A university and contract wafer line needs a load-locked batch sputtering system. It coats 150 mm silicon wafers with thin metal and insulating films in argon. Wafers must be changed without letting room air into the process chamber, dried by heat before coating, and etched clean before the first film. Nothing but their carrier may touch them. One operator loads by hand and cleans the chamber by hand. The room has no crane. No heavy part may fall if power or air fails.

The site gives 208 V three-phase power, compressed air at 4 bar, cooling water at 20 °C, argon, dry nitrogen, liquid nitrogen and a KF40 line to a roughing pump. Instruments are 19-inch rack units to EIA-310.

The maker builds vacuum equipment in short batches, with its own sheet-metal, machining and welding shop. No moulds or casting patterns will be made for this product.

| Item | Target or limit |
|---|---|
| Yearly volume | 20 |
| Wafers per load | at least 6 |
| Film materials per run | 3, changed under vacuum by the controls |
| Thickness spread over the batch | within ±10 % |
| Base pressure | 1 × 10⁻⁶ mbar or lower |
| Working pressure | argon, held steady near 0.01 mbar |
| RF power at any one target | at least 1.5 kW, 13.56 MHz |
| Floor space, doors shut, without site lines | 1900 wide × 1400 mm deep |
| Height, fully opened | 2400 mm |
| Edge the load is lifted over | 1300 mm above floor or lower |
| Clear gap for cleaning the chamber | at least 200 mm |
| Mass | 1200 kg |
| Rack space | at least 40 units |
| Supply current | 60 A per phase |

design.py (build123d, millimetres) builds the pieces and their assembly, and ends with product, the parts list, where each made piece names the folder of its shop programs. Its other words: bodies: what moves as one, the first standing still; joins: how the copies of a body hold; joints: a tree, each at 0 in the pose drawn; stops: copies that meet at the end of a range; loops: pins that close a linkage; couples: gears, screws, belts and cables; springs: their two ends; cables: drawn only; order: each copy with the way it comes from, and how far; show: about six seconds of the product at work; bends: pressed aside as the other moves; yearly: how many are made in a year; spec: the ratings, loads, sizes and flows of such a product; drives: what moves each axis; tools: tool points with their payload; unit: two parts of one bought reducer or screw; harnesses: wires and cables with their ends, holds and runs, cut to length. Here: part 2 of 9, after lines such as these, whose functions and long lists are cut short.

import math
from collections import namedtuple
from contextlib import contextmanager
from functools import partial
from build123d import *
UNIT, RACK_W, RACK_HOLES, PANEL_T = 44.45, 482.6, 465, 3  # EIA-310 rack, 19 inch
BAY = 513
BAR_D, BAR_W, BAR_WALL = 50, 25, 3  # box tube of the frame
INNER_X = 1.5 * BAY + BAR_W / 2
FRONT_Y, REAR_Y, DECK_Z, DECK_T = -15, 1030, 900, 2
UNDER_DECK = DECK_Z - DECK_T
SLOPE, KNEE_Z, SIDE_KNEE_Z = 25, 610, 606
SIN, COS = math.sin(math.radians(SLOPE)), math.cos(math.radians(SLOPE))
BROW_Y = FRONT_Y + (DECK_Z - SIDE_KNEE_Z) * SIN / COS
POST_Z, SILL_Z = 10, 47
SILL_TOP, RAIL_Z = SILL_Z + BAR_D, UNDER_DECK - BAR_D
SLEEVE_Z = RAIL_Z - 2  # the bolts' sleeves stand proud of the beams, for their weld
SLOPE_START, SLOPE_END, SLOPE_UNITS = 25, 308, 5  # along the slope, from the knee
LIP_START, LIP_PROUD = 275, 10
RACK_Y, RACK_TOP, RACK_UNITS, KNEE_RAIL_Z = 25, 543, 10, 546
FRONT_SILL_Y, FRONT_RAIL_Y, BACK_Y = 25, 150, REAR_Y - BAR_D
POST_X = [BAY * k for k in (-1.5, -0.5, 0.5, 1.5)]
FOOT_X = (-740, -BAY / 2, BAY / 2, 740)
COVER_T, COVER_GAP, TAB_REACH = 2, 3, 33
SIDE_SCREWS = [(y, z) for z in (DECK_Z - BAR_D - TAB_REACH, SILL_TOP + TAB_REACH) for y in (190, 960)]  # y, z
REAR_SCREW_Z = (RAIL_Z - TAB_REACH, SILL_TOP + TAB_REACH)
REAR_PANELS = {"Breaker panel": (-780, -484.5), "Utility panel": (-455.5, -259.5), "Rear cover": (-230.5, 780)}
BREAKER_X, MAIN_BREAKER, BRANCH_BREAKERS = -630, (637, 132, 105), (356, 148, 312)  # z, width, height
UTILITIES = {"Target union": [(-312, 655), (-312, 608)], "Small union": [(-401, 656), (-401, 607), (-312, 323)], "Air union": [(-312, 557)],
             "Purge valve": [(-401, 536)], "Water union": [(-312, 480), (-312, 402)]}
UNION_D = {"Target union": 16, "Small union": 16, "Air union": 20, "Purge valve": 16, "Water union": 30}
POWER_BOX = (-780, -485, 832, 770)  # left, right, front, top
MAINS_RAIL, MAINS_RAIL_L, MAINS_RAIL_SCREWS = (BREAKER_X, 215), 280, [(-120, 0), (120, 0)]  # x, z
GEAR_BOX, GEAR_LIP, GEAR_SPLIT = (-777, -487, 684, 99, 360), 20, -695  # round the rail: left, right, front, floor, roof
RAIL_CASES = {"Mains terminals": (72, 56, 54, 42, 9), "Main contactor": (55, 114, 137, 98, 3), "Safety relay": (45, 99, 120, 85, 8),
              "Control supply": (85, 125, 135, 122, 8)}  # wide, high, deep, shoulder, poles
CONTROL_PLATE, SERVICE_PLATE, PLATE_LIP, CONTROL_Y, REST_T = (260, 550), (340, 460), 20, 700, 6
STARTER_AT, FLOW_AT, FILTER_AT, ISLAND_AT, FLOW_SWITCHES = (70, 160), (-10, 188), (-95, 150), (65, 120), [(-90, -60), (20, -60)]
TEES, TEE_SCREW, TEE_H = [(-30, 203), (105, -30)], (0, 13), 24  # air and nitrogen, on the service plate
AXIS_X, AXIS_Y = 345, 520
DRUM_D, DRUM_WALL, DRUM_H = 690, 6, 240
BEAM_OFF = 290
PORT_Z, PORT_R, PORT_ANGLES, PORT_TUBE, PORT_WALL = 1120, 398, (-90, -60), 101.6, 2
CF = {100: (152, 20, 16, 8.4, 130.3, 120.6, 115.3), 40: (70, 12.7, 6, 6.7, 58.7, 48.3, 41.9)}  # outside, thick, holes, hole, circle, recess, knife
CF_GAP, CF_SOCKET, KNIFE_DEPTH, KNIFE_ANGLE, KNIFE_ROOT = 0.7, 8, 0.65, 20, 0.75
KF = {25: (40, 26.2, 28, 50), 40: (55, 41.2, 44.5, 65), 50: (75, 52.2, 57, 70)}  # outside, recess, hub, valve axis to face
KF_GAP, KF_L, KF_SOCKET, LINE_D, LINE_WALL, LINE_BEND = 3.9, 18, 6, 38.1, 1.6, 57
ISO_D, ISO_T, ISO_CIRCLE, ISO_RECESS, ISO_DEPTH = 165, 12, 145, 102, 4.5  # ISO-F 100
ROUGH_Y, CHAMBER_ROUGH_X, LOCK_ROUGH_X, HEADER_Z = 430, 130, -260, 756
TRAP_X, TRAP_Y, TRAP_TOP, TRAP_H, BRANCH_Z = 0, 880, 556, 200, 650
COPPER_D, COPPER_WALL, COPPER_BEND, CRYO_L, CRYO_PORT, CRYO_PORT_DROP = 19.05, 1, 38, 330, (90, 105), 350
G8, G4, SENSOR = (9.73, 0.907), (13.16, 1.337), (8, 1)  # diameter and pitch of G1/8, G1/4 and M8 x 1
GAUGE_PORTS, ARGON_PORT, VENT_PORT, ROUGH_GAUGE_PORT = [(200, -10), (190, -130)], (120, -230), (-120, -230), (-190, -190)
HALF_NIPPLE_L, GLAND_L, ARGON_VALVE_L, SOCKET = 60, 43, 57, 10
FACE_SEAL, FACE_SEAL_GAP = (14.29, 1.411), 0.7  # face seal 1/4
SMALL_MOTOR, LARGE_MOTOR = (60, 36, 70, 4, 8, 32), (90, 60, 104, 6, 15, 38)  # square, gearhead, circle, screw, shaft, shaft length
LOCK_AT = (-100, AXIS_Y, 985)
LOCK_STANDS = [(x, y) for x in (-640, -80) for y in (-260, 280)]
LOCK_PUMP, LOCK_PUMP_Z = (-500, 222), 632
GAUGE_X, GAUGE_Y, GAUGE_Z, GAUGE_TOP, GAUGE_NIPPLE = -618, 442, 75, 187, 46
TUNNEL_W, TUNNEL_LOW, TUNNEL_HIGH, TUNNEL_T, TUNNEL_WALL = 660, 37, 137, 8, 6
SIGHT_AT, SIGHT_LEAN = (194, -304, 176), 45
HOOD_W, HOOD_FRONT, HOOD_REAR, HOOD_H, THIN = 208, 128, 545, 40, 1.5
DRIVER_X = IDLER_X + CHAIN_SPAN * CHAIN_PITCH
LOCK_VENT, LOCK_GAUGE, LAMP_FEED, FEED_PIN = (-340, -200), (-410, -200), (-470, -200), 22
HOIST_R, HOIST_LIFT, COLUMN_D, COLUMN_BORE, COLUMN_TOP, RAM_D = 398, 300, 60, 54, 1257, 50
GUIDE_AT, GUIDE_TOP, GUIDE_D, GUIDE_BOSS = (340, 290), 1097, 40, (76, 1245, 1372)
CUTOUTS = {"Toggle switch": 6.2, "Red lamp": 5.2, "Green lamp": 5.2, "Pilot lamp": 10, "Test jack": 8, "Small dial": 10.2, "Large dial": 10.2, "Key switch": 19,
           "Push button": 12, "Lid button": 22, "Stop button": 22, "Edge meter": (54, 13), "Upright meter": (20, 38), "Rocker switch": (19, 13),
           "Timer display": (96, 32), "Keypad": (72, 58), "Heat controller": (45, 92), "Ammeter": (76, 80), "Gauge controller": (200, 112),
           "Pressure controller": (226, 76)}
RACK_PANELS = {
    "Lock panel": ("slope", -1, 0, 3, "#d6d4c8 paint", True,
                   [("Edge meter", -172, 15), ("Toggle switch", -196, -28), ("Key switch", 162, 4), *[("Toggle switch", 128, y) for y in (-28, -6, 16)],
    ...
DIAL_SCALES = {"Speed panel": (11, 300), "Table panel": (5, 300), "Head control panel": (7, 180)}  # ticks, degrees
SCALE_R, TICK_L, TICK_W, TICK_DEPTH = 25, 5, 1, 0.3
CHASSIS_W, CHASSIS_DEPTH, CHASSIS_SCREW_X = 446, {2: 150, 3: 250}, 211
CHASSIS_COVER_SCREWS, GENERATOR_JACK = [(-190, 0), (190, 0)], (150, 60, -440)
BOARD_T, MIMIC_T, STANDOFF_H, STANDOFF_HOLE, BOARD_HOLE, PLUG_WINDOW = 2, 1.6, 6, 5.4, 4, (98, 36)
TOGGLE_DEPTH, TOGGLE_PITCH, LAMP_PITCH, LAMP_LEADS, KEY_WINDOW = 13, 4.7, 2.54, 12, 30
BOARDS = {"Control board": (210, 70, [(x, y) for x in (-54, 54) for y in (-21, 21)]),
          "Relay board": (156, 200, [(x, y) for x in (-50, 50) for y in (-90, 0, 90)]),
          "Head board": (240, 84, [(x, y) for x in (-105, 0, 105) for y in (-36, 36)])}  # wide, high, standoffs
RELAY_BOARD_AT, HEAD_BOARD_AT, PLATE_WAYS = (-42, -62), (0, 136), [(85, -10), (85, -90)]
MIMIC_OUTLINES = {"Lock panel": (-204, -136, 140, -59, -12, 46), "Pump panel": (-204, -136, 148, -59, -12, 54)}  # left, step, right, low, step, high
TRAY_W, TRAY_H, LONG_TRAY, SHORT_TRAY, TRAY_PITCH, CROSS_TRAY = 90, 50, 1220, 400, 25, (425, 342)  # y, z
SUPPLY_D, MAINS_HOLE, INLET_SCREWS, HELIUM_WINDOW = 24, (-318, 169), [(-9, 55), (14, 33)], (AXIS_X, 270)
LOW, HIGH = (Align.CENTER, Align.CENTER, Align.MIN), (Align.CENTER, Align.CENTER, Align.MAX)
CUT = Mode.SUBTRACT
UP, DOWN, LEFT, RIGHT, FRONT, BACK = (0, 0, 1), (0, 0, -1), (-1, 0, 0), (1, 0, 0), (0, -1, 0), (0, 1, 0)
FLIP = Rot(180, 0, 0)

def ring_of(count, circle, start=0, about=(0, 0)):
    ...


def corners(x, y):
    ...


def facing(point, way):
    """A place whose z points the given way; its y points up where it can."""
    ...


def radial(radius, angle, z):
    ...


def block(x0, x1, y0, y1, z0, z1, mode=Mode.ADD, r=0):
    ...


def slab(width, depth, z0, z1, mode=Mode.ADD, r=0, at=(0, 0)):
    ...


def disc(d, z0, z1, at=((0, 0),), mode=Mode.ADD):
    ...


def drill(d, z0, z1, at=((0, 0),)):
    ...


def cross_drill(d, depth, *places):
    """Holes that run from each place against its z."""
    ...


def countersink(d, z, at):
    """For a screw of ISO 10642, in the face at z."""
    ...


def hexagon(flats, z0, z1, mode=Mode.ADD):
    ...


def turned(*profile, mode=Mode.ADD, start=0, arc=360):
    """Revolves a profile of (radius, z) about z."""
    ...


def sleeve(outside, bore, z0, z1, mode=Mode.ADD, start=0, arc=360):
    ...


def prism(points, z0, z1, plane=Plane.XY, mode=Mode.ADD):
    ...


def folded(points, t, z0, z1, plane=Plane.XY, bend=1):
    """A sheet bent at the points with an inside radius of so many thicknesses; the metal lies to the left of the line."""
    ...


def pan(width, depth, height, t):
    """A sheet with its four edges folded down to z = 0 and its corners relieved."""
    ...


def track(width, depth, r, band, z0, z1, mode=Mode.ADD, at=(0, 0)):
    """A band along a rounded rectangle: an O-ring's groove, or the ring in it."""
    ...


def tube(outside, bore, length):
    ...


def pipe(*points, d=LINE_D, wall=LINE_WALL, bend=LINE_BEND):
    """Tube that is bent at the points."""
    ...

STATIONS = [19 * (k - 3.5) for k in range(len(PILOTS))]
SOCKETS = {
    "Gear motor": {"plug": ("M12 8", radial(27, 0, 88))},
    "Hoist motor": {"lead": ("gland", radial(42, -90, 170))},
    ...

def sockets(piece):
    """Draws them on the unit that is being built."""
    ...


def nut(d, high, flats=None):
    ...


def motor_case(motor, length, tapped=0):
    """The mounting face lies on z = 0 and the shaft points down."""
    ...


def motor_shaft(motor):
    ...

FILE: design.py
def make_gear_motor():
    with BuildPart() as case:
        add(motor_case(SMALL_MOTOR, 106))
        sockets("Gear motor")
    return case.part


def make_gear_motor_shaft():
    return motor_shaft(SMALL_MOTOR)


def make_vane_actuator():  # its two stop screws, locked by nuts, set how far the throttle shuts and opens
    with BuildPart() as actuator:
        add(motor_case(SMALL_MOTOR, 66))
        with Locations(*[radial(27, angle, 52) for angle in (-25, 25)]):
            Cylinder(3, 16, align=LOW)
            Cylinder(5, 5, align=LOW)
        sockets("Vane actuator")
    return actuator.part


def make_vane_actuator_shaft():
    return motor_shaft(SMALL_MOTOR)


def make_hoist_motor():
    with BuildPart() as case:
        add(motor_case(LARGE_MOTOR, 195, 16))
        sockets("Hoist motor")
    return case.part


def make_hoist_motor_shaft():
    return motor_shaft(LARGE_MOTOR)


SENSOR_NOSES = {"Position sensor": 8.5, "Carrier sensor": 8.5, "Home sensor": 36.5}


def sensor(name):
    """A barrel M8 x 1 with its plug or lead; the lock nut bears on z = 0."""
    with BuildPart() as barrel:
        disc(SENSOR[0], -SENSOR_NOSES[name], 18)
        hexagon(13, 0, 4)
        disc(6.6, 18, 22)
        if "plug" in SOCKETS[name]:
            disc(8, 22, 30)
            drill(5.6, 24, 30)
    return barrel.part


def make_position_sensor():
    return sensor("Position sensor")


def make_carrier_sensor():
    return sensor("Carrier sensor")


def make_home_sensor():
    return sensor("Home sensor")


def make_water_fitting():  # G1/4, for tube 8
    with BuildPart() as fitting:
        disc(G4[0], -7, 0)
        hexagon(16, 0, 5.5)
        disc(13.8, 5.5, 18.5)
        disc(12, 18.5, 21)
        drill(6, -7, 21)
        drill(8, 2.5, 21)
    return fitting.part


# ======================================================================== Console frame and covers
def box_tube(length, width=BAR_W):
    """Along x; 50 deep from y = 0, and centred in z."""
    with BuildSketch(Plane.YZ) as section:
        with Locations((BAR_D / 2, 0)):
            RectangleRounded(BAR_D, width, BAR_WALL + 0.5)
            RectangleRounded(BAR_D - 2 * BAR_WALL, width - 2 * BAR_WALL, 0.5, mode=CUT)
    extrude(section.sketch, amount=length)


def frame_bar(length, start=0, end=0, width=BAR_W, holes=(), hole=18):
    """A sawn tube; start and end are its mitres."""
    with BuildPart() as bar:
        box_tube(length, width)
        if start or end:
            cut = [BAR_D * math.tan(math.radians(a)) for a in (start, end)]
            prism([(0, 0), (length, 0), (length - cut[1], BAR_D), (cut[0], BAR_D)], -width, width, mode=Mode.INTERSECT)
        if holes:
            drill(hole, -width, width, [(x, BAR_D / 2) for x in holes])
    return bar.part


KNEE_MITRE, BROW_MITRE, CORNER_MITRE = SLOPE / 2, 45 - SLOPE / 2, 45


def make_front_post():
    return frame_bar(SIDE_KNEE_Z - POST_Z, 0, KNEE_MITRE)


def make_slope_bar():
    return frame_bar((DECK_Z - SIDE_KNEE_Z) / COS, KNEE_MITRE, BROW_MITRE)


def make_top_bar():
    return frame_bar(REAR_Y - BROW_Y, BROW_MITRE, CORNER_MITRE)


def make_corner_post():
    return frame_bar(DECK_Z - POST_Z, CORNER_MITRE, 0)


def make_side_sill():
    return frame_bar(BACK_Y - FRONT_Y - BAR_D)


def make_long_sill():  # the two rails under the deck are the same
    return frame_bar(2 * INNER_X, width=BAR_D, holes=[INNER_X + x for x in FOOT_X], hole=14)


def make_knee_rail():
    return frame_bar(2 * INNER_X)


def make_floor_beam():
    return frame_bar(BACK_Y - FRONT_SILL_Y - BAR_D, width=BAR_D)


def make_plate_beam():
    return frame_bar(INNER_X - POST_X[2] - BAR_D / 2, width=BAR_D)


def make_unit_rest():  # carries the rear of a heavy rack unit
    with BuildPart() as bar:
        slab(540, 40, 0, REST_T)
    return bar.part


BEAM_Y = FRONT_RAIL_Y + BAR_D
BASE_BOLTS = corners(BEAM_OFF, 130)


def make_chamber_beam():  # drilled for chamber and lock alike
    return frame_bar(BACK_Y - BEAM_Y, width=BAR_D, holes=[AXIS_Y + y - BEAM_Y for _, y in BASE_BOLTS[:2] + LOCK_STANDS[:2]])


def make_beam_sleeve():  # keeps a bolt from crushing the tube
    return tube(18, 12, UNDER_DECK - SLEEVE_Z)


def make_rack_post():
    return frame_bar(KNEE_RAIL_Z - SILL_TOP)


def make_rear_post():
    return frame_bar(RAIL_Z - SILL_TOP)


def make_hoist_upright():
    return frame_bar(UNDER_DECK - SILL_Z)


def make_foot_pad():
    with BuildPart() as pad:
        slab(50, 40, 0, 12, r=3)
        drill(12, 0, 12)
    return pad.part


def make_levelling_foot():
    with BuildPart() as foot:
        turned((0, 0), (25, 0), (25, 5), (11, 16), (0, 16))
        hexagon(14, 16, 24)
        disc(12, 24, 74)
    return foot.part


def on_slope(s, proud=0):
    """y and z of a place s up the slope from the knee."""
    return s * SIN - proud * COS, KNEE_Z + s * COS + proud * SIN


def rack_place(row, bay, top, units):
    """The middle of a panel's front face."""
    if row == "slope":
        return Location((bay * BAY, *on_slope(SLOPE_START + (SLOPE_UNITS - top - units / 2) * UNIT)), (90 - SLOPE, 0, 0))
    return Location((bay * BAY, RACK_Y, RACK_TOP - (top + units / 2) * UNIT), (90, 0, 0))


def ear_holes(units):
    return corners(RACK_HOLES / 2, units * UNIT / 2 - (38.1 if units > 2 else 6.35))


def make_slope_face():  # origin on the knee
    with BuildPart() as face:
        low = KNEE_RAIL_Z - KNEE_Z
        folded([(SLOPE_END * SIN, SLOPE_END * COS), (0, 0), (0, low), (RACK_Y, low)], PANEL_T, -INNER_X, INNER_X, Plane.YZ)
        with Locations(*[Pos(0, 0, -KNEE_Z) * rack_place("slope", bay, 0, SLOPE_UNITS) for bay in (-1, 0, 1)]):
            Box(RACK_W + 2, SLOPE_UNITS * UNIT + 1, 4 * PANEL_T, mode=CUT)
    return face.part


def rack_rail(units, length, outer):
    """Flat bar, tapped M5 on the rack's pitch."""
    with BuildPart() as rail:
        block(-7.5, outer, -length / 2, length / 2, -5, 0)
        drill(5, -5, 0, [(0, (k - units / 2) * UNIT + y) for k in range(units) for y in (6.35, 38.1)])
    return rail.part


def make_slope_rail():
    return rack_rail(SLOPE_UNITS, 240, 17.5)


def make_rack_rail():
    return rack_rail(RACK_UNITS, RACK_UNITS * UNIT, (BAY - BAR_W - RACK_HOLES) / 2)


def from_lock(x, y):
    return LOCK_AT[0] + x, LOCK_AT[1] + y


def from_chamber(x, y):
    return AXIS_X + x, AXIS_Y + y


AIR_HOLES = [(-310, 945), (-240, 945)]
DECK_PORTS = {"feed": ("Small union", 16, (330, 958), -90), "return": ("Small union", 16, (530, 900), -90), "RF": ("RF connector", 16, (220, 955), -90),
              "table RF": ("RF connector", 16, (110, 880), -90), "control": ("Head connector", 20, (440, 935), -115)}  # bulkhead, thread, place, turn


def make_deck():  # origin on its top face
    lip = on_slope(LIP_START, LIP_PROUD)
    drop = DECK_Z - lip[1]
    with BuildPart() as deck:
        folded([(REAR_Y, 0), (lip[0] + drop * SIN / COS, 0), (lip[0], -drop)], DECK_T, 0.5 - INNER_X, INNER_X - 0.5, Plane.YZ)
        with BuildSketch(Plane.XY):  # under the chamber
            with Locations((AXIS_X, AXIS_Y)):
                Circle(335)
                Rectangle(2 * BEAM_OFF - BAR_D, 700, mode=Mode.INTERSECT)
        extrude(amount=-DECK_T, mode=CUT)
        drill(11, -DECK_T, 0, [from_chamber(*p) for p in BASE_BOLTS] + [from_lock(*p) for p in LOCK_STANDS])
        for d, at in ((ISO_D + 7, from_lock(*LOCK_PUMP)), (96, from_lock(DRIVER_X, 0)), (80, (LOCK_ROUGH_X, ROUGH_Y)), (COLUMN_D + 1, from_chamber(HOIST_R, 0))):
            drill(d, -DECK_T, 0, [at])
        slab(200, 80, -DECK_T, 0, CUT, 20, from_lock(*LOCK_GAUGE))
        drill(50, -DECK_T, 0, AIR_HOLES)
        for _, d, at, _ in DECK_PORTS.values():
            drill(d + 0.4, -DECK_T, 0, [at])
        slab(BAR_D + 2, BAR_D + 2, -DECK_T, 0, CUT, 3, from_chamber(*GUIDE_AT))
    return deck.part


def make_deck_grommet():
    with BuildPart() as grommet:
        turned((20, -5), (25, -5), (26, -DECK_T), (25, -DECK_T), (25, 0), (29, 0), (28, 3), (22, 3), (20, 1))
    return grommet.part


def make_name_plate():
    with BuildPart() as plate:
        slab(225, 30, 0, 1, r=1.5)
    return plate.part


SWITCH_HOLE = (0, 18)
SWITCH_TAB = Pos(0, -SWITCH_HOLE[1], 5)


def make_cover_tab():  # origin in the screw hole; the larger one takes a cover switch
    with BuildPart() as tab:
        block(-15, 15, -17, TAB_REACH, -5, 0)
        drill(6, -5, 0)
        drill(SWITCH_THREAD[0], -5, 0, [SWITCH_HOLE])
    return tab.part


def make_side_cover():  # x runs to the rear and y up
    edge = BAR_D + COVER_GAP
    knee = SIDE_KNEE_Z - edge * math.tan(math.radians(SLOPE / 2))
    front, top, low = FRONT_Y + edge, DECK_Z - edge, SILL_TOP + COVER_GAP
    with BuildPart() as cover:
        prism([(front, low), (REAR_Y - edge, low), (REAR_Y - edge, top), (front + (top - knee) * SIN / COS, top), (front, knee)], 0, COVER_T)
        fillet(cover.edges().filter_by(Axis.Z), 3)
        drill(7, 0, COVER_T, SIDE_SCREWS)
    return cover.part


def make_cover_screw():
    with BuildPart() as screw:
        turned((0, -12), (3, -12), (3, 0), (8, 0), (8, 1.5), (6, 3), (0, 3))
        slab(1.6, 16, 1.4, 3, CUT)
    return screw.part


def rear_screws(name):
    left, right = REAR_PANELS[name]
    return [(x, z) for x in (left + 28, right - 28) for z in REAR_SCREW_Z]


def rear_sheet(name):
    """x as in the product, y up; the outside is z = 0."""
    block(*REAR_PANELS[name], SILL_TOP + COVER_GAP, RAIL_Z - COVER_GAP, 0, COVER_T, r=3)
    drill(7, 0, COVER_T, rear_screws(name))


def breaker_holes(width, height):
    return corners(width / 2 - 20, height / 2 - 10)


def breaker_screws(z, width, height):
    return [(BREAKER_X + x, z + y) for x, y in breaker_holes(width, height)]


def make_breaker_panel():
    with BuildPart() as panel:
        rear_sheet("Breaker panel")
        for z, width, height in (MAIN_BREAKER, BRANCH_BREAKERS):
            slab(width, height, 0, COVER_T, CUT, 1, (BREAKER_X, z))
    return panel.part


def make_utility_panel():
    with BuildPart() as panel:
        rear_sheet("Utility panel")
        for name, spots in UTILITIES.items():
            drill(UNION_D[name] + 0.4, 0, COVER_T, spots)
        drill(42, 0, COVER_T, [MAINS_HOLE])
        drill(6, 0, COVER_T, around(MAINS_HOLE, INLET_SCREWS))
    return panel.part


def make_rear_cover():
    with BuildPart() as cover:
        rear_sheet("Rear cover")
        drill(110, 0, COVER_T, [(TRAP_X, TRAP_TOP - TRAP_H - KF_GAP - KF[40][3])])  # roughing hose
        slab(180, 130, 0, COVER_T, CUT, 20, HELIUM_WINDOW)  # and for the helium hoses
        with BuildSketch():
            with Locations((275, 720)), GridLocations(130, 20, 6, 5):
                SlotOverall(110, 8)
        extrude(amount=COVER_T, mode=CUT)
    return cover.part


BREAKER_Y, EARTH_BOLT = 945, (-520, 710)  # the face that the breakers stand on
RAIL_FACE = facing((MAINS_RAIL[0], POWER_BOX[2], MAINS_RAIL[1]), FRONT)
POWER_WAYS = [facing((x, POWER_BOX[2], z), FRONT) for x, z in ((-660, 132), (-730, 430), (-730, 325), (-665, 325), (-590, 325))]
POWER_WAYS += [facing((POWER_BOX[1] + 2.5, y, z), RIGHT) for y, z in ((936, 130), (882, 176), (903, 283), (885, 370))]
GEAR_SCREWS = [facing((x, GEAR_BOX[2], GEAR_BOX[3] + 12), FRONT) for x in (-675, -530)]
GEAR_WAYS = [(-660, 730), (-525, 735)]  # in the floor under the rail: lines come from below, so nothing runs in along them


def make_power_box():  # origin on the sill's top; its roof is folded over the front, and the seams are welded
    left, right, front, top = POWER_BOX
    high = top - SILL_TOP
    with BuildPart() as box:
        folded([(left - 2, REAR_Y - 12), (left - 2, front), (right + 2.5, front), (right + 2.5, REAR_Y - 12)], COVER_T, 0, high - COVER_T)
        folded([(REAR_Y - 12, high + COVER_T), (front, high + COVER_T), (front, 0)], COVER_T, left + COVER_T, right + 0.5 - COVER_T, Plane.YZ)
        block(left - 2, right + 2.5, front + 2 * COVER_T, REAR_Y - 12, high, high + COVER_T)
        cross_drill(50, COVER_T, *[Pos(0, 0, -SILL_TOP) * at for at in POWER_WAYS])
        cross_drill(5, COVER_T, *[Pos(0, 0, -SILL_TOP) * RAIL_FACE * Pos(at) for at in MAINS_RAIL_SCREWS])
    return box.part


def make_switchgear_hood():  # seam-welded to the power box; its roof has no opening, a raised eave at the left, and a lip that sheds water over the lid
    left, right, front, floor, roof = GEAR_BOX
    back, bend = POWER_BOX[2], 2 * COVER_T
    lip = front - bend - 0.5
    with BuildPart() as hood:
        folded([(GEAR_SPLIT, floor), (right, floor), (right, roof), (left - bend, roof), (left - GEAR_LIP, roof + bend)], COVER_T, -back, -front - bend, Plane.XZ)
        block(right - COVER_T, right, front, back, floor + bend, roof - bend)
        folded([(back, roof), (lip, roof), (lip, roof - GEAR_LIP)], COVER_T, left, right - bend, Plane.YZ)
        folded([(front, floor + GEAR_LIP), (front, floor), (back, floor)], COVER_T, GEAR_SPLIT, right - bend, Plane.YZ)
        drill(50, floor, floor + COVER_T, GEAR_WAYS)
        cross_drill(5, COVER_T, *GEAR_SCREWS)
    return hood.part


def make_switchgear_lid():  # front and left side; it slides in behind the hood's lip
    left, right, front, floor, roof = GEAR_BOX
    back, bend = POWER_BOX[2] - 0.5, 2 * COVER_T
    with BuildPart() as lid:
        folded([(right, front), (left, front), (left, back)], COVER_T, floor + bend, roof - bend)
        folded([(left - COVER_T, floor + GEAR_LIP), (left - COVER_T, floor), (GEAR_SPLIT - 0.5, floor)], COVER_T, -back, -front - COVER_T, Plane.XZ)
        cross_drill(5.5, COVER_T, *[level(at, COVER_T) for at in GEAR_SCREWS])
    return lid.part


def make_breaker_plate():
    left, right, _, top = POWER_BOX
    with BuildPart() as plate:
        block(left, right + 0.5, 160, top - 40, 0, 3)
        drill(5, 0, 3, breaker_screws(*MAIN_BREAKER) + breaker_screws(*BRANCH_BREAKERS))
        drill(8, 0, 3, [EARTH_BOLT])
        for side in (-1, 1):  # the branch cables pass at both sides of the bank
            block(BREAKER_X + side * 80, BREAKER_X + side * 180, 205, 690, 0, 3, CUT, 10)
    return plate.part


def breaker_case(z, width, height):
    deep = REAR_Y - COVER_T - 1 - BREAKER_Y
    spots = breaker_holes(width, height)
    slab(width + 6, height + 6, 0, deep, r=2)
    drill(5.5, 0, deep, spots)
    drill(11, 6, deep, spots)
    return deep


def make_main_breaker():
    with BuildPart() as breaker:
        face = breaker_case(*MAIN_BREAKER)
        slab(34, 76, face, face + 5, r=4, at=(0, 8))
        slab(14, 40, face + 1, face + 5, CUT, at=(0, 8))
        slab(12, 18, face + 1, face + 22, r=2)
        with Locations((-42, 0, face), (42, 0, face)), GridLocations(4, 0, 11, 1):  # the ribs of its face
            Box(1.5, 66, 1, mode=CUT)
        sockets("Main breaker")
    return breaker.part


def make_branch_breakers():
    _, width, height = BRANCH_BREAKERS
    with BuildPart() as bank:
        face = breaker_case(*BRANCH_BREAKERS)
        slab(3, height, face - 4, face, CUT)
        for k in range(-5, 6):
            slab(width, 1, face - 2, face, CUT, at=(0, 26 * k))
        for x, y, long in ((-24, 130, 40), (-24, 78, 40), (-34, 26, 40), (-24, -26, 40), (-24, -78, 40), (-24, -117, 9), (-24, -143, 9),
                           (24, 117, 66), (30, 39, 66), (24, -26, 40), (24, -65, 9), (24, -91, 9), (24, -117, 9), (24, -143, 9)):
            slab(9, long, face - 2, face + 16, r=2, at=(x, y))
        sockets("Branch breakers")
    return bank.part


def bulkhead(d, flats, nose, length, bore, washer=0):
    """A union that stands on z = 0, with its thread through the panel."""
    with BuildPart() as union:
        disc(d, -24, 0)
        if washer:
            disc(washer, 0, 2)
        hexagon(flats, 0, 9)
        disc(nose, 9, length)
        if length > 30:
            hexagon(nose + 5, 0.35 * length, 0.35 * length + 9)
        drill(7.5, -24, length)
        drill(bore, 0, length)
    return union.part


def make_target_union():
    return bulkhead(16, 21, 15, 24, 10, washer=40)


def make_small_union():
    return bulkhead(16, 21, 15, 22, 7.5)


def make_air_union():
    return bulkhead(20, 30, 13, 48, 7.5, washer=38)


def make_water_union():
    return bulkhead(30, 48, 21, 72, 14, washer=58)


def make_purge_valve():  # three ways: it lets water or air into the table
    with BuildPart() as valve:
        slab(22, 28, -44, -COVER_T, r=3)
        disc(16, -COVER_T, 9)
        disc(11, 9, 18)
        drill(5, 12, 18)
        sockets("Purge valve")
    return valve.part


def make_purge_lever():
    with BuildPart() as lever:
        block(-4.5, 4.5, -34, 5, 18, 25, r=2)
        disc(5.1, 12, 18)
    return lever.part


DOOR_W, DOOR_H, DOOR_T, DOOR_Z, DOOR_Y, DOOR_SWING = 510, 545, 18, 324, -2, 128
DOOR_AXIS, DOOR_HINGES, CATCH_Z = (DOOR_W / 2 + 5, -7), (170, 450), 480


def make_door():
    with BuildPart() as door:
        pan(DOOR_W, DOOR_H, DOOR_T, THIN)
    return door.part


def make_door_grip():  # a folded strip along the door's top edge
    with BuildPart() as grip:
        folded([(0, 0), (0, 8), (-36, 8), (-52, 1.4)], THIN, 3 - DOOR_W / 2, DOOR_W / 2 - 3, Plane.YZ)
    return grip.part


def make_hinge_pin_half():
    with BuildPart() as half:
        disc(10, -25, 0)
        disc(6, 0, 16)
        block(-2.5, 2.5, 0, RACK_Y - DOOR_AXIS[1], -24, -2)  # flag
    return half.part


def make_hinge_socket_half():
    with BuildPart() as half:
        disc(10, 0, 25)
        drill(6.1, 0, 17)
    return half.part


def make_door_magnet():
    with BuildPart() as magnet:
        disc(10, 0, RACK_Y - DOOR_Y + DOOR_T - THIN)
    return magnet.part


# ======================================================================== Switchgear, air, gas and water in the console
STARTER_SCREWS, FLOW_SCREWS, FILTER_SCREWS, ISLAND_SCREWS, SWITCH_SCREWS = [[(x, y), (-x, -y)] for x, y in ((0, 92), (-9, 34.5), (27, 14), (88, 0), (22, 0))]
SWITCH_THREAD, SWITCH_REACH, GAS_D, GAS_WALL, GAS_BEND, FLOW_L, FLOW_AXIS = (12, 1), 13, 6.35, 0.9, 20, 124, 12.7


def around(spot, offsets):
    return [(spot[0] + x, spot[1] + y) for x, y in offsets]

def make_control_plate():  # y up; the relay board goes on its hollow side, under the starter
    with BuildPart() as plate:
        pan(*CONTROL_PLATE, PLATE_LIP, COVER_T)
        drill(5, 0, PLATE_LIP, around(STARTER_AT, STARTER_SCREWS))
        drill(4.5, 0, PLATE_LIP, around(FLOW_AT, FLOW_SCREWS))
        drill(STANDOFF_HOLE, 0, PLATE_LIP, around(RELAY_BOARD_AT, BOARDS["Relay board"][2]))
        drill(50, 0, PLATE_LIP, PLATE_WAYS)
    return plate.part


SERVICE_SCREWS = around(FILTER_AT, FILTER_SCREWS) + around(ISLAND_AT, ISLAND_SCREWS) + [p for at in FLOW_SWITCHES for p in around(at, SWITCH_SCREWS)]
SERVICE_SCREWS += around(TEE_SCREW, TEES)


def make_service_plate():
    with BuildPart() as plate:
        pan(*SERVICE_PLATE, PLATE_LIP, COVER_T)
        drill(5, 0, PLATE_LIP, SERVICE_SCREWS)
        slab(2 * TRAY_W - 16, 4 * TRAY_H + 20, 0, PLATE_LIP, CUT, 5, (-SERVICE_PLATE[0] / 2, -SERVICE_PLATE[1] / 2))  # the rear tray passes
    return plate.part


def make_mains_rail():  # EN 60715, 35 x 7.5
    half = [(13.5, 0), (13.5, 6.5), (17.5, 6.5), (17.5, 7.5), (12.5, 7.5), (12.5, 1)]
    with BuildPart() as rail:
        prism(half + [(-y, z) for y, z in half[::-1]], -MAINS_RAIL_L / 2, MAINS_RAIL_L / 2, Plane.YZ)
        drill(5.5, 0, 1, MAINS_RAIL_SCREWS)
    return rail.part


def rail_case(name):
    """Its lips hook behind the rail; a row of terminals lies in each shoulder."""
    width, high, deep, shoulder, poles = RAIL_CASES[name]
    pitch = width / poles
    with BuildPart() as case:
        slab(width, high, 2, shoulder)
        slab(width, high - 30, shoulder, deep)
        slab(width, 35.2, 6.4, 7.5, CUT)
        slab(width, 33.6, 2, 6.4, CUT)
        for side in (-1, 1):
            spots = [((k + 0.5) * pitch - width / 2, side * (high / 2 - 7)) for k in range(poles)]
            drill(pitch / 2, shoulder - 4, shoulder, spots)
            cross_drill(min(0.6 * pitch, 7), 10, *[facing((x, side * high / 2, shoulder - 14), (0, side, 0)) for x, _ in spots])
        sockets(name)
    return case.part


def make_mains_terminals():
    return rail_case("Mains terminals")


def make_main_contactor():
    return rail_case("Main contactor")


def make_safety_relay():
    return rail_case("Safety relay")


def make_control_supply():
    return rail_case("Control supply")


def mounting_foot(spots, width):
    x, y = spots[0]
    slab(2 * x + 14 if x else width, 2 * y + 14 if y else width, 0, 4, r=3)
    drill(5.5, 0, 4, spots)


def make_hoist_starter():
    with BuildPart() as starter:
        mounting_foot(STARTER_SCREWS, 40)
        slab(90, 170, 0, 70, r=2)
        sockets("Hoist starter")
    return starter.part


def make_air_filter():  # y up
    with BuildPart() as unit:
        mounting_foot(FILTER_SCREWS, 30)
        slab(40, 40, 4, 44, r=4)
        with Locations(facing((0, 0, 24), FRONT)):
            Cylinder(18, 88, align=LOW)  # bowl
            Cylinder(14, 72, align=HIGH)  # knob
        disc(38, 44, 62)  # gauge
        sockets("Air filter")
    return unit.part


def make_valve_island():
    with BuildPart() as island:
        mounting_foot(ISLAND_SCREWS, 58)
        slab(162, 110, 0, 25, r=2)
        for x in STATIONS:
            slab(18, 100, 25, 55, r=1.5, at=(x, 0))
        sockets("Valve island")
    return island.part


def make_flow_switch():
    with BuildPart() as switch:
        mounting_foot(SWITCH_SCREWS, 20)
        slab(30, 70, 0, 30, r=3)
        disc(24, 30, 62)
        with Locations(facing((0, 0, 15), FRONT)):
            Cylinder(8, 110)
            Cylinder(4, 110, mode=CUT)
        sockets("Flow switch")
    return switch.part


def make_mass_flow_controller():  # the gas runs along y; drawn open
    with BuildPart() as unit:
        slab(28.5, 80, 0, 29)
        slab(27.5, 78, 29, 122, r=3)
        with Locations(facing((0, 0, FLOW_AXIS), FRONT)):
            Cylinder(6.1, FLOW_L)
            Cylinder(FACE_SEAL[0] / 2, FLOW_L - 9.6)
            Cylinder(2.3, FLOW_L, mode=CUT)
        drill(4, 0, 9, FLOW_SCREWS)
        sockets("Mass flow controller")
    return unit.part


CONTROL_FACE = facing((630, CONTROL_Y, SILL_TOP + CONTROL_PLATE[1] / 2), FRONT)
SERVICE_FACE = facing((POST_X[1], 790, SILL_TOP + SERVICE_PLATE[1] / 2), LEFT)
GAS_ENDS = [facing((*from_chamber(*ARGON_PORT), DECK_Z + SOCKET - GLAND_L - FACE_SEAL_GAP - ARGON_VALVE_L), DOWN),
            CONTROL_FACE * facing((FLOW_AT[0], FLOW_AT[1] + FLOW_L / 2, FLOW_AXIS), BACK)]
GAS_INLET = GAS_ENDS[1] * Pos(0, 0, -FLOW_L) * FLIP


def argon_way():
    start, end = [tuple((at * Pos(0, 0, FACE_SEAL_GAP + GLAND_L)).position) for at in GAS_ENDS]
    return [start, *[(*at, start[2] - 35) for at in (start[:2], (end[0], start[1]), end[:2])], end]


def make_argon_line():
    with BuildPart() as line:
        pipe(*argon_way(), d=GAS_D, wall=GAS_WALL, bend=GAS_BEND)
    return line.part


def make_cover_switch():  # the cover holds its plunger in
    with BuildPart() as switch:
        slab(18, 50, -24, 0, r=2)
        disc(SWITCH_THREAD[0], 0, 10)
        disc(8, 10, SWITCH_REACH)
        for y in (-8, 8):
            slab(4.8, 0.8, -32, -24, at=(0, y))
    return switch.part


# ======================================================================== Boards, trays and fittings for the lines
def bare_board(name):
    width, height, holes = BOARDS[name]
    with BuildPart() as board:
        slab(width, height, 0, BOARD_T, r=3)
        drill(BOARD_HOLE, 0, BOARD_T, holes)
    return board.part


def make_control_board():  # one in each rack chassis
    return bare_board("Control board")


def make_relay_board():
    return bare_board("Relay board")


def make_head_board():
    return bare_board("Head board")


def on_mimic(panel, kind):
    """Where a panel's lamps or toggles meet the board behind it, whose underside faces the panel."""
    return [(x, -y) for name, x, y in RACK_PANELS[panel][-1] if name.endswith(kind)]


def mimic_board(panel):
    """It hangs on the toggles' pins, and is cut away for meter and key switch."""
    left, step_x, right, low, step_y, high = MIMIC_OUTLINES[panel]
    (key_x, key_y), = on_mimic(panel, "Key switch")
    with BuildPart() as board:
        prism([(left, -low), (left, -step_y), (step_x, -step_y), (step_x, -high), (right, -high), (right, -low)], 0, MIMIC_T)
        slab(KEY_WINDOW, KEY_WINDOW, 0, MIMIC_T, CUT, at=(key_x, key_y))
        fillet(board.edges().filter_by(Axis.Z), 2)
        drill(0.9, 0, MIMIC_T, [p for at in on_mimic(panel, "lamp") for p in ring_of(2, LAMP_PITCH, about=at)])
        drill(1.7, 0, MIMIC_T, [(x + k * TOGGLE_PITCH, y) for x, y in on_mimic(panel, "Toggle switch") for k in (-1, 0, 1)])
    return board.part


def make_lock_mimic_board():
    return mimic_board("Lock panel")


def make_pump_mimic_board():
    return mimic_board("Pump panel")


def make_board_standoff():  # clinched flush into the sheet under z = 0; its split head snaps through the board
    top, neck = STANDOFF_H + BOARD_T, BOARD_HOLE / 2 - 0.05
    with BuildPart() as standoff:
        turned((0, -COVER_T), (STANDOFF_HOLE / 2, -COVER_T), (STANDOFF_HOLE / 2, STANDOFF_H), (neck, STANDOFF_H), (neck, top), (neck + 0.45, top), (1.4, top + 2.5), (0, top + 2.5))
        slab(1, 6, STANDOFF_H - 3, top + 3, CUT)
    return standoff.part


def tray(length):
    """Along x; its walls and floor are slotted for ties."""
    half, count = TRAY_W / 2, length // TRAY_PITCH - 1
    with BuildPart() as channel:
        folded([(-half, TRAY_H), (-half, 0), (half, 0), (half, TRAY_H)], THIN, -length / 2, length / 2, Plane.YZ)
        with BuildSketch(Plane.XZ):
            with Locations((0, 28)), GridLocations(TRAY_PITCH, 0, count, 1):
                Rectangle(8, 28)
        extrude(amount=TRAY_W, both=True, mode=CUT)
        with BuildSketch():
            with GridLocations(2 * TRAY_PITCH, 16, (count + 1) // 2, 5):
                Rectangle(24, 7)
        extrude(amount=THIN, mode=CUT)
    return channel.part


def make_long_tray():
    return tray(LONG_TRAY)


def make_short_tray():
    return tray(SHORT_TRAY)


def make_mains_inlet():  # behind the utility panel; it grips the supply cable, which keeps its sheath as far as the power box
    with BuildPart() as inlet:
        block(-26, 26, 0, 64, -16, 0, r=3)
        disc(54, -16, 0)
        drill(SUPPLY_D, -16, 0)
        drill(5, -12, 0, [(-x, y) for x, y in INLET_SCREWS])
    return inlet.part


def make_hose_tee():  # origin where its bores meet
    with BuildPart() as tee:
        slab(12, 12, -TEE_H, 7)
        block(-6, 6, 0, 20, -TEE_H, 4 - TEE_H, r=2)
        drill(5.5, -TEE_H, 0, [TEE_SCREW])
        sockets("Hose tee")
        cross_drill(4, 8, *[radial(8, turn, 0) for turn in (-90, 0, 180)])
    return tee.part


# ======================================================================== Rack units and controls
def ticks(z, radius, length, count, arc, at=((0, 0),), width=0.4):
    """An engraved scale, evenly to both sides of the top."""
    with BuildSketch(Plane.XY.offset(z)) as scale:
        with Locations(*at), PolarLocations(radius, count, 90 - arc / 2, arc, endpoint=arc < 360):
            SlotOverall(length, width)
    extrude(scale.sketch, amount=-TICK_DEPTH, mode=CUT)


def dial_scales(name, controls):
    if name in DIAL_SCALES:
        ticks(0, SCALE_R, TICK_L, *DIAL_SCALES[name], [c[1:] for c in controls if c[0] == "Large dial"], TICK_W)


def cut_controls(controls):
    for name in dict.fromkeys(c[0] for c in controls):
        size, spots = CUTOUTS[name], [c[1:] for c in controls if c[0] == name]
        if isinstance(size, tuple):
            with Locations(*spots):
                Box(*size, 2 * PANEL_T, mode=CUT)
        else:
            drill(size, -PANEL_T, 0, spots)


def chassis_screws(units):
    return corners(CHASSIS_SCREW_X, units * UNIT / 2 - 14)


def rack_front(units):
    slab(RACK_W, units * UNIT - 0.8, -PANEL_T, 0, r=1)
    drill(6, -PANEL_T, 0, ear_holes(units))


def rack_panel(name):
    *_, units, _, chassis, controls = RACK_PANELS[name]
    with BuildPart() as panel:
        rack_front(units)
        cut_controls(controls)
        dial_scales(name, controls)
        if chassis:
            drill(4.5, -PANEL_T, 0, chassis_screws(units))
            countersink(4, 0, chassis_screws(units))
    return panel.part


def make_lock_panel():
    return rack_panel("Lock panel")


def make_timer_panel():
    return rack_panel("Timer panel")


def make_pump_panel():
    return rack_panel("Pump panel")


def make_table_panel():
    return rack_panel("Table panel")


def make_heater_panel():
    return rack_panel("Heater panel")


def make_pressure_panel():
    return rack_panel("Pressure panel")


def make_gauge_switch_panel():
    return rack_panel("Gauge switch panel")


def make_speed_panel():
    return rack_panel("Speed panel")


def make_gauge_panel():
    return rack_panel("Gauge panel")


def make_gas_panel():
    return rack_panel("Gas panel")


def make_vent_panel():
    return rack_panel("Vent panel")


def make_blank_panel():
    with BuildPart() as panel:
        rack_front(2)
    return panel.part


def chassis(units):
    """Sides and back in one strip; its flanges lie on z = 0, behind the panel."""
    x, half, deep = CHASSIS_W / 2, units * UNIT / 2 - 5, CHASSIS_DEPTH[units]
    with BuildPart() as wrap:
        folded([(17 - x, 0), (-x, 0), (-x, -deep), (x, -deep), (x, 0), (x - 17, 0)], COVER_T, -half, half, Plane.XZ)
        drill(4, -COVER_T, 0, chassis_screws(units))
        drill(4, -deep, COVER_T - deep, CHASSIS_COVER_SCREWS)
        drill(STANDOFF_HOLE, -deep, COVER_T - deep, BOARDS["Control board"][2])
        slab(*PLUG_WINDOW, -deep, COVER_T - deep, CUT, 2)
    return wrap.part


def chassis_cover(units):
    """One lies above and one below; their flanges lap on the chassis's back."""
    half, deep = units * UNIT / 2 - 3, CHASSIS_DEPTH[units] + 1
    with BuildPart() as cover:
        folded([(-25, -deep), (half, -deep), (half, -1)], 1, -CHASSIS_W / 2, CHASSIS_W / 2, Plane.YZ)
        drill(4.5, -deep, 1 - deep, CHASSIS_COVER_SCREWS)
        slab(*PLUG_WINDOW, -deep, 1 - deep, CUT, 2)
    return cover.part


def make_low_chassis():
    return chassis(2)


def make_tall_chassis():
    return chassis(3)


def make_low_chassis_cover():
    return chassis_cover(2)


def make_tall_chassis_cover():
    return chassis_cover(3)


def snap_case(name, deep, bezel, high):
    """An instrument's case, which goes in from the front; two barbs catch behind the panel."""
    width, height = CUTOUTS[name]
    slab(width - 0.2, height - 0.2, -deep, 0)
    x = width / 2
    prism([(-x - 0.4, -PANEL_T), (0.2 - x, -PANEL_T - 4), (x - 0.2, -PANEL_T - 4), (x + 0.4, -PANEL_T)], -4, 4, Plane.XZ)
    slab(*bezel, 0, high, r=1.5)


def snap_barrel(name, deep, bezel, high):
    r = CUTOUTS[name] / 2 - 0.1
    turned((0, -deep), (r, -deep), (r, -PANEL_T - 3), (r + 0.5, -PANEL_T), (r, -PANEL_T), (r, 0),
           (bezel / 2, 0), (bezel / 2, 0.7 * high), (bezel / 2 - 0.3 * high, high), (0, high))


def make_toggle_switch():
    with BuildPart() as switch:
        slab(13, 8, -TOGGLE_DEPTH, -PANEL_T)
        disc(6, -PANEL_T, 5)
        turned((0, 5), (1.35, 5), (1.65, 13.5), (1, 14.7), (0, 14.7))
        sockets("Toggle switch")
    return switch.part


def make_toggle_nut():
    return nut(6, 2, 8)


def make_red_lamp():
    with BuildPart() as lamp:
        disc(5, 1, 8.6)
        fillet(lamp.edges().group_by(Axis.Z)[-1], 2.4)
        disc(5.8, 0, 1)
        disc(0.6, -LAMP_LEADS, 0, ring_of(2, LAMP_PITCH))
    return lamp.part


def make_green_lamp():
    return make_red_lamp()


def make_pilot_lamp():
    with BuildPart() as lamp:
        snap_barrel("Pilot lamp", 25, 14, 6)
        sockets("Pilot lamp")
    return lamp.part


def make_test_jack():
    with BuildPart() as jack:
        snap_barrel("Test jack", 18, 14, 6)
        drill(4, -10, 6)
        sockets("Test jack")
    return jack.part


def make_push_button():
    with BuildPart() as button:
        snap_barrel("Push button", 22, 17, 3)
        disc(11, 3, 7)
        sockets("Push button")
    return button.part


def make_key_switch():
    with BuildPart() as switch:
        snap_barrel("Key switch", 32, 24, 5)
        prism([(-4, 5), (4, 5), (4, 11), (11, 15), (11, 27), (5, 32), (-5, 32), (-11, 27), (-11, 15), (-4, 11)], -1, 1, Plane.YZ)
        sockets("Key switch")
    return switch.part


def make_lid_button():
    with BuildPart() as button:
        snap_barrel("Lid button", 45, 38, 10)
        sleeve(31, 28, 6, 10, CUT)
        sockets("Lid button")
    return button.part


def make_stop_button():
    with BuildPart() as button:
        snap_barrel("Stop button", 47, 38, 11)
        sockets("Stop button")
    return button.part


def make_stop_button_head():
    with BuildPart() as head:
        disc(50, 19, 32)
        fillet(head.edges().group_by(Axis.Z)[-1], 8)
        disc(18, 11, 19)
    return head.part


def make_rocker_switch():
    with BuildPart() as switch:
        snap_case("Rocker switch", 18, (22, 16), 2)
        prism([(-8, 2), (8, 2), (8, 7), (0, 4), (-8, 3)], -5.5, 5.5, Plane.XZ)
        sockets("Rocker switch")
    return switch.part


def make_edge_meter():
    with BuildPart() as meter:
        snap_case("Edge meter", 28, (60, 17), 4)
        slab(52, 10, 1, 4, CUT)
        slab(1, 10, 1, 2)
        with Locations((0, 3, 1)), GridLocations(5, 0, 10, 1):
            Box(0.4, 3, TICK_DEPTH, align=HIGH, mode=CUT)
        sockets("Edge meter")
    return meter.part


def make_upright_meter():
    with BuildPart() as meter:
        snap_case("Upright meter", 35, (25, 43), 4)
        slab(18, 36, 1.5, 4, CUT)
        slab(18, 1, 1.5, 2.5)
        with Locations((-5, 0, 1.5)), GridLocations(0, 3.5, 1, 10):
            Box(5, 0.4, TICK_DEPTH, align=HIGH, mode=CUT)
        sockets("Upright meter")
    return meter.part


def make_timer_display():
    with BuildPart() as display:
        snap_case("Timer display", 40, (102, 37), 3)
        readout(84, 22, 3)
        sockets("Timer display")
    return display.part


def readout(width, height, z, at=(0, 0)):
    """The window of a display."""
    slab(width, height, z - 0.8, z, CUT, at=at, r=1)


def make_keypad():
    with BuildPart() as pad:
        snap_case("Keypad", 14, (78, 64), 3)
        with Locations((0, 0, 3)), GridLocations(18, 15, 4, 4):
            Box(14, 11, 3, align=LOW)
        sockets("Keypad")
    return pad.part


def make_heat_controller():
    with BuildPart() as unit:
        snap_case("Heat controller", 100, (50, 98), 10)
        slab(38, 42, 9, 10, CUT, at=(0, 18))
        with Locations((0, -28, 10)), GridLocations(13, 15, 3, 2):
            Box(9, 8, 1, align=LOW)
        sockets("Heat controller")
    return unit.part


def make_ammeter():
    with BuildPart() as meter:
        snap_case("Ammeter", 50, (84, 90), 8)
        slab(66, 62, 4, 8, CUT, at=(0, 4))
        slab(1, 36, 4, 5, at=(0, -2))
        ticks(4, 42, 6, 11, 80, [(0, -20)])
        sockets("Ammeter")
    return meter.part


def make_gauge_controller():
    with BuildPart() as unit:
        snap_case("Gauge controller", 240, (212, 130), 2)
        track(184, 84, 6, 1.5, 1.4, 2, CUT, (0, -4))
        disc(7, 2, 4, corners(70, 57))
        readout(76, 20, 2, (-13, 4))
        for key in [(x, -14) for x in (-86, -74, -60, 38, 54, 70, 84)] + [(-68, -35)]:
            slab(11, 10, 2, 7, at=key)
        sockets("Gauge controller")
    return unit.part


def controller_face():
    """Display, two ten-turn dials, three knobs, three toggles, a lamp, trimmers and screws."""
    dials, knobs, toggles = [(-68, 13), (73, 13)], [(0, -26), (29, -26), (79, -26)], [(-81, -15), (-63, -26), (-47, -26)]
    slab(78, 36, 2, 7, r=1, at=(4, 19))
    slab(68, 28, 6, 7, CUT, at=(4, 19))
    slab(60, 22, 4, 7, CUT, at=(4, 19))
    for d, high, spots in ((25, 12, dials), (13, 22, dials), (13, 16, knobs), (8, 4, toggles),
                           (3, 14, toggles), (6, 5, [(-78, -28)]), (7, 4, corners(96, 37) + [(-96, -2), (96, -2)])):
        disc(d, 2, high, spots)
    drill(5, 0, 2, [(-31, -24), (-22, -24), (49, -24)])
    ticks(12, 10, 2, 20, 360, dials)
    ticks(2, 9, 2.5, 11, 300, knobs[:2])


def make_pressure_controller():
    with BuildPart() as unit:
        snap_case("Pressure controller", 230, (241, 88), 2)
        controller_face()
        disc(10, 2, 8, corners(113, 38))
        sockets("Pressure controller")
    return unit.part


def make_flow_controller():  # half rack width with a readout beside it, hung by its right ear
    with BuildPart() as unit:
        block(2, RACK_W / 2, -44, 44, -PANEL_T, 0, r=1)
        block(-68, 222, -40, 40, -190, -PANEL_T)
        drill(6, -PANEL_T, 0, ear_holes(2)[2:])
        slab(68, 28, 0, 4, r=1, at=(170, 18))
        slab(58, 18, 2, 4, CUT, at=(170, 18))
        disc(3, 0, 11, [(x, y) for x in range(48, 165, 19) for y in (-20,)] + [(x, 8) for x in range(55, 125, 21)])
        disc(6, 0, 3, [(x, 26) for x in range(55, 125, 21)])
        instrument_knob(194, -21)
        slab(68, 84, -PANEL_T, 0, r=1, at=(-34, 0))
        disc(5, 0, 2, around((-34, 0), corners(26, 35)))
        readout(44, 16, 0, (-34, 16))
        sockets("Flow controller")
    return unit.part


def instrument_knob(x, y):
    with Locations((x, y)):
        Cylinder(10, 3, align=LOW)
        Cone(7.2, 6.5, 16, align=LOW)


def make_turbo_controller():
    with BuildPart() as unit:
        rack_front(1)
        slab(436, 40, -200, -PANEL_T)
        disc(6, 0, 4, [(x, -9) for x in (-4, 8, 20, 42, 54, 84, 96, 108)] + [(188, -2), (202, -2), (8, 10), (-188, -8)])
        instrument_knob(144, 0)
        slab(106, 40, 0, 2, r=1, at=(-70, 0))
        readout(38, 32, 2, (-95, 0))
        sockets("Turbo controller")
    return unit.part


def make_heater_supply():
    with BuildPart() as unit:
        rack_front(4)
        slab(430, 4 * UNIT - 9, -380, -PANEL_T)
        slab(424, 170, 0, 8, r=2)
        slab(48, 36, 8, 8.5, at=(-178, 58))
        sockets("Heater supply")
    return unit.part


def make_rf_generator():
    with BuildPart() as unit:
        rack_front(5)
        slab(430, 5 * UNIT - 9, -440, -PANEL_T)
        slab(120, 40, 0, 2, at=(-100, 50))
        disc(24, 0, 14, [(60, 50), (140, 50)])
        with Locations((0, -50, 0)), GridLocations(0, 12, 1, 6):
            Box(360, 5, 4, mode=CUT)
        sockets("RF generator")
    return unit.part


def make_dial_switch():
    with BuildPart() as switch:
        disc(25, -22, -PANEL_T)
        disc(10, -PANEL_T, 4)
        disc(6, 4, 17)
        sockets("Dial switch")
    return switch.part


def make_dial_nut():
    return nut(10, 2, 12)


def knob(skirt, d, high):
    with BuildPart() as piece:
        turned((0, 1), (skirt / 2, 1), (skirt / 2, 4), (d / 2, 7), (d / 2 - 1, high - 1), (d / 2 - 2, high), (0, high))
        drill(4, 8, high, ring_of(8, d + 1.5))
        drill(17, 1, 4.5)
        drill(6, 1, 17)
    return piece.part


def make_small_dial():
    return knob(27, 21, 20)


def make_large_dial():
    with BuildPart() as dial:
        add(knob(42, 30, 22))
        disc(20, 22, 22.6)
        with Locations((0, 0, 4)), PolarLocations(20, 21, -60, 315):
            Box(3, 0.4, 2, align=LOW, mode=CUT)
    return dial.part


# ======================================================================== Flanges, seals and shaft seals
def cf_holes(size):
    return ring_of(CF[size][2], CF[size][4], 180 / CF[size][2])


def knife_recess(size, z=0, way=1):
    """The gasket's recess with its knife edge, in the face at z."""
    wall, knife = CF[size][5] / 2, CF[size][6] / 2
    fall = KNIFE_DEPTH + (wall - knife) * math.tan(math.radians(KNIFE_ANGLE))
    with BuildSketch(Plane.XZ) as section:
        Polygon(*[(r, z + way * h) for r, h in ((0, 0), (wall, 0), (wall, fall), (knife, KNIFE_DEPTH), (knife - 0.2, 1.2), (0, 1.2))], align=None)
        fillet(section.vertices().sort_by_distance((wall, z + way * fall))[0], KNIFE_ROOT)
    revolve(section.sketch, axis=Axis.Z, mode=CUT)


def cf_disc(size, hole=None):
    """A CF flange with its face on z = 0, looking down."""
    disc(CF[size][0], 0, CF[size][1])
    knife_recess(size)
    drill(hole or CF[size][3], 0, CF[size][1], cf_holes(size))


def make_cf100_flange():
    with BuildPart() as flange:
        cf_disc(100)
        drill(PORT_TUBE - 2 * PORT_WALL, 0, CF[100][1])
        drill(PORT_TUBE + 0.2, CF_SOCKET, CF[100][1])
    return flange.part


PORT_L = PORT_R - DRUM_D / 2 + DRUM_WALL


def make_cf100_tapped_flange():  # M8; turned in one with its short neck, so that no weld draws the knife edge
    with BuildPart() as flange:
        cf_disc(100, 8)
        disc(PORT_TUBE, CF[100][1], PORT_L)
        drill(PORT_TUBE - 2 * PORT_WALL, 0, PORT_L)
    return flange.part


SIGHT_L = (SIGHT_AT[2] - TUNNEL_HIGH) / math.cos(math.radians(SIGHT_LEAN))


def cf40_port():
    length = math.ceil(SIGHT_L + LINE_D / 2)
    with BuildPart() as port:
        cf_disc(40, 6)
        disc(LINE_D, CF[40][1], length)
        drill(LINE_D - 2 * LINE_WALL, 0, length)
    return port.part


def make_cf40_flange():  # tapped M6; its neck is mitred onto the tunnel's roof
    with BuildPart() as flange:
        add(cf40_port())
        split(bisect_by=SIGHT_MITRE, keep=Keep.TOP)
    return flange.part


def make_cf100_blank():
    with BuildPart() as flange:
        cf_disc(100)
    return flange.part


def make_reducing_flange():  # CF100 to CF40
    thick = CF[100][1]
    with BuildPart() as flange:
        cf_disc(100)
        knife_recess(40, thick, -1)
        drill(38, 0, thick)
        drill(6, thick - 15, thick, cf_holes(40))
    return flange.part


def viewport(size, view):
    with BuildPart() as flange:
        cf_disc(size)
        drill(view, 0, CF[size][1])
        drill(view + 6, 5, CF[size][1])
    return flange.part


def window(view, thick):
    with BuildPart() as glass:
        disc(view + 6, 5, 5 + thick)
    return glass.part


def make_large_viewport():
    return viewport(100, 98)


def make_large_window():
    return window(98, 8)


def make_small_viewport():
    return viewport(40, 35)


def make_small_window():
    return window(35, 3)


def make_cf100_gasket():
    return tube(CF[100][5] - 0.15, 101.8, 2)


def make_cf40_gasket():
    return tube(CF[40][5] - 0.15, 37, 2)


def kf_end(size, length, bore):
    """A KF flange with its face on z = 0, looking down."""
    outside, recess, hub, _ = KF[size]
    back = 3 + (outside - hub) / 2 * math.tan(math.radians(15))
    with BuildPart() as flange:
        turned((bore / 2, 2.5), (recess / 2, 2.5), (recess / 2, 0), (outside / 2, 0), (outside / 2, 3), (hub / 2, back), (hub / 2, length), (bore / 2, length))
    return flange.part


def kf_flange(size, d=LINE_D, wall=LINE_WALL):
    with BuildPart() as flange:
        add(kf_end(size, KF_L, d - 2 * wall))
        drill(d + (0.2 if size > 25 else 0.1), KF_L - KF_SOCKET, KF_L)
    return flange.part


def make_kf25_flange():  # soldered to copper tube
    return kf_flange(25, COPPER_D, COPPER_WALL)


def make_kf25_half_nipple():
    return kf_end(25, HALF_NIPPLE_L, 24)


def make_kf40_flange():
    return kf_flange(40)


def make_kf50_flange():
    return kf_flange(50)


def make_kf40_blank():
    with BuildPart() as blank:
        add(kf_end(40, 5, 30))
        disc(32, 2.5, 5)
    return blank.part


def make_gauge_nipple():  # KF40 at both ends
    with BuildPart() as nipple:
        end = kf_end(40, GAUGE_NIPPLE / 2, 38)
        with Locations(Pos(), Pos(0, 0, GAUGE_NIPPLE) * FLIP):
            add(end)
    return nipple.part


def kf_ring(size):
    """Centring ring with its O-ring, squeezed."""
    lip = KF[size][1] - 0.2
    with BuildPart() as ring:
        sleeve(lip + 12, lip - 1, -KF_GAP / 2, KF_GAP / 2)
        fillet(ring.edges().filter_by(GeomType.CIRCLE).sort_by(SortBy.RADIUS)[-2:], 1.5)
        sleeve(lip, lip - 2, -3.9, 3.9)
    return ring.part
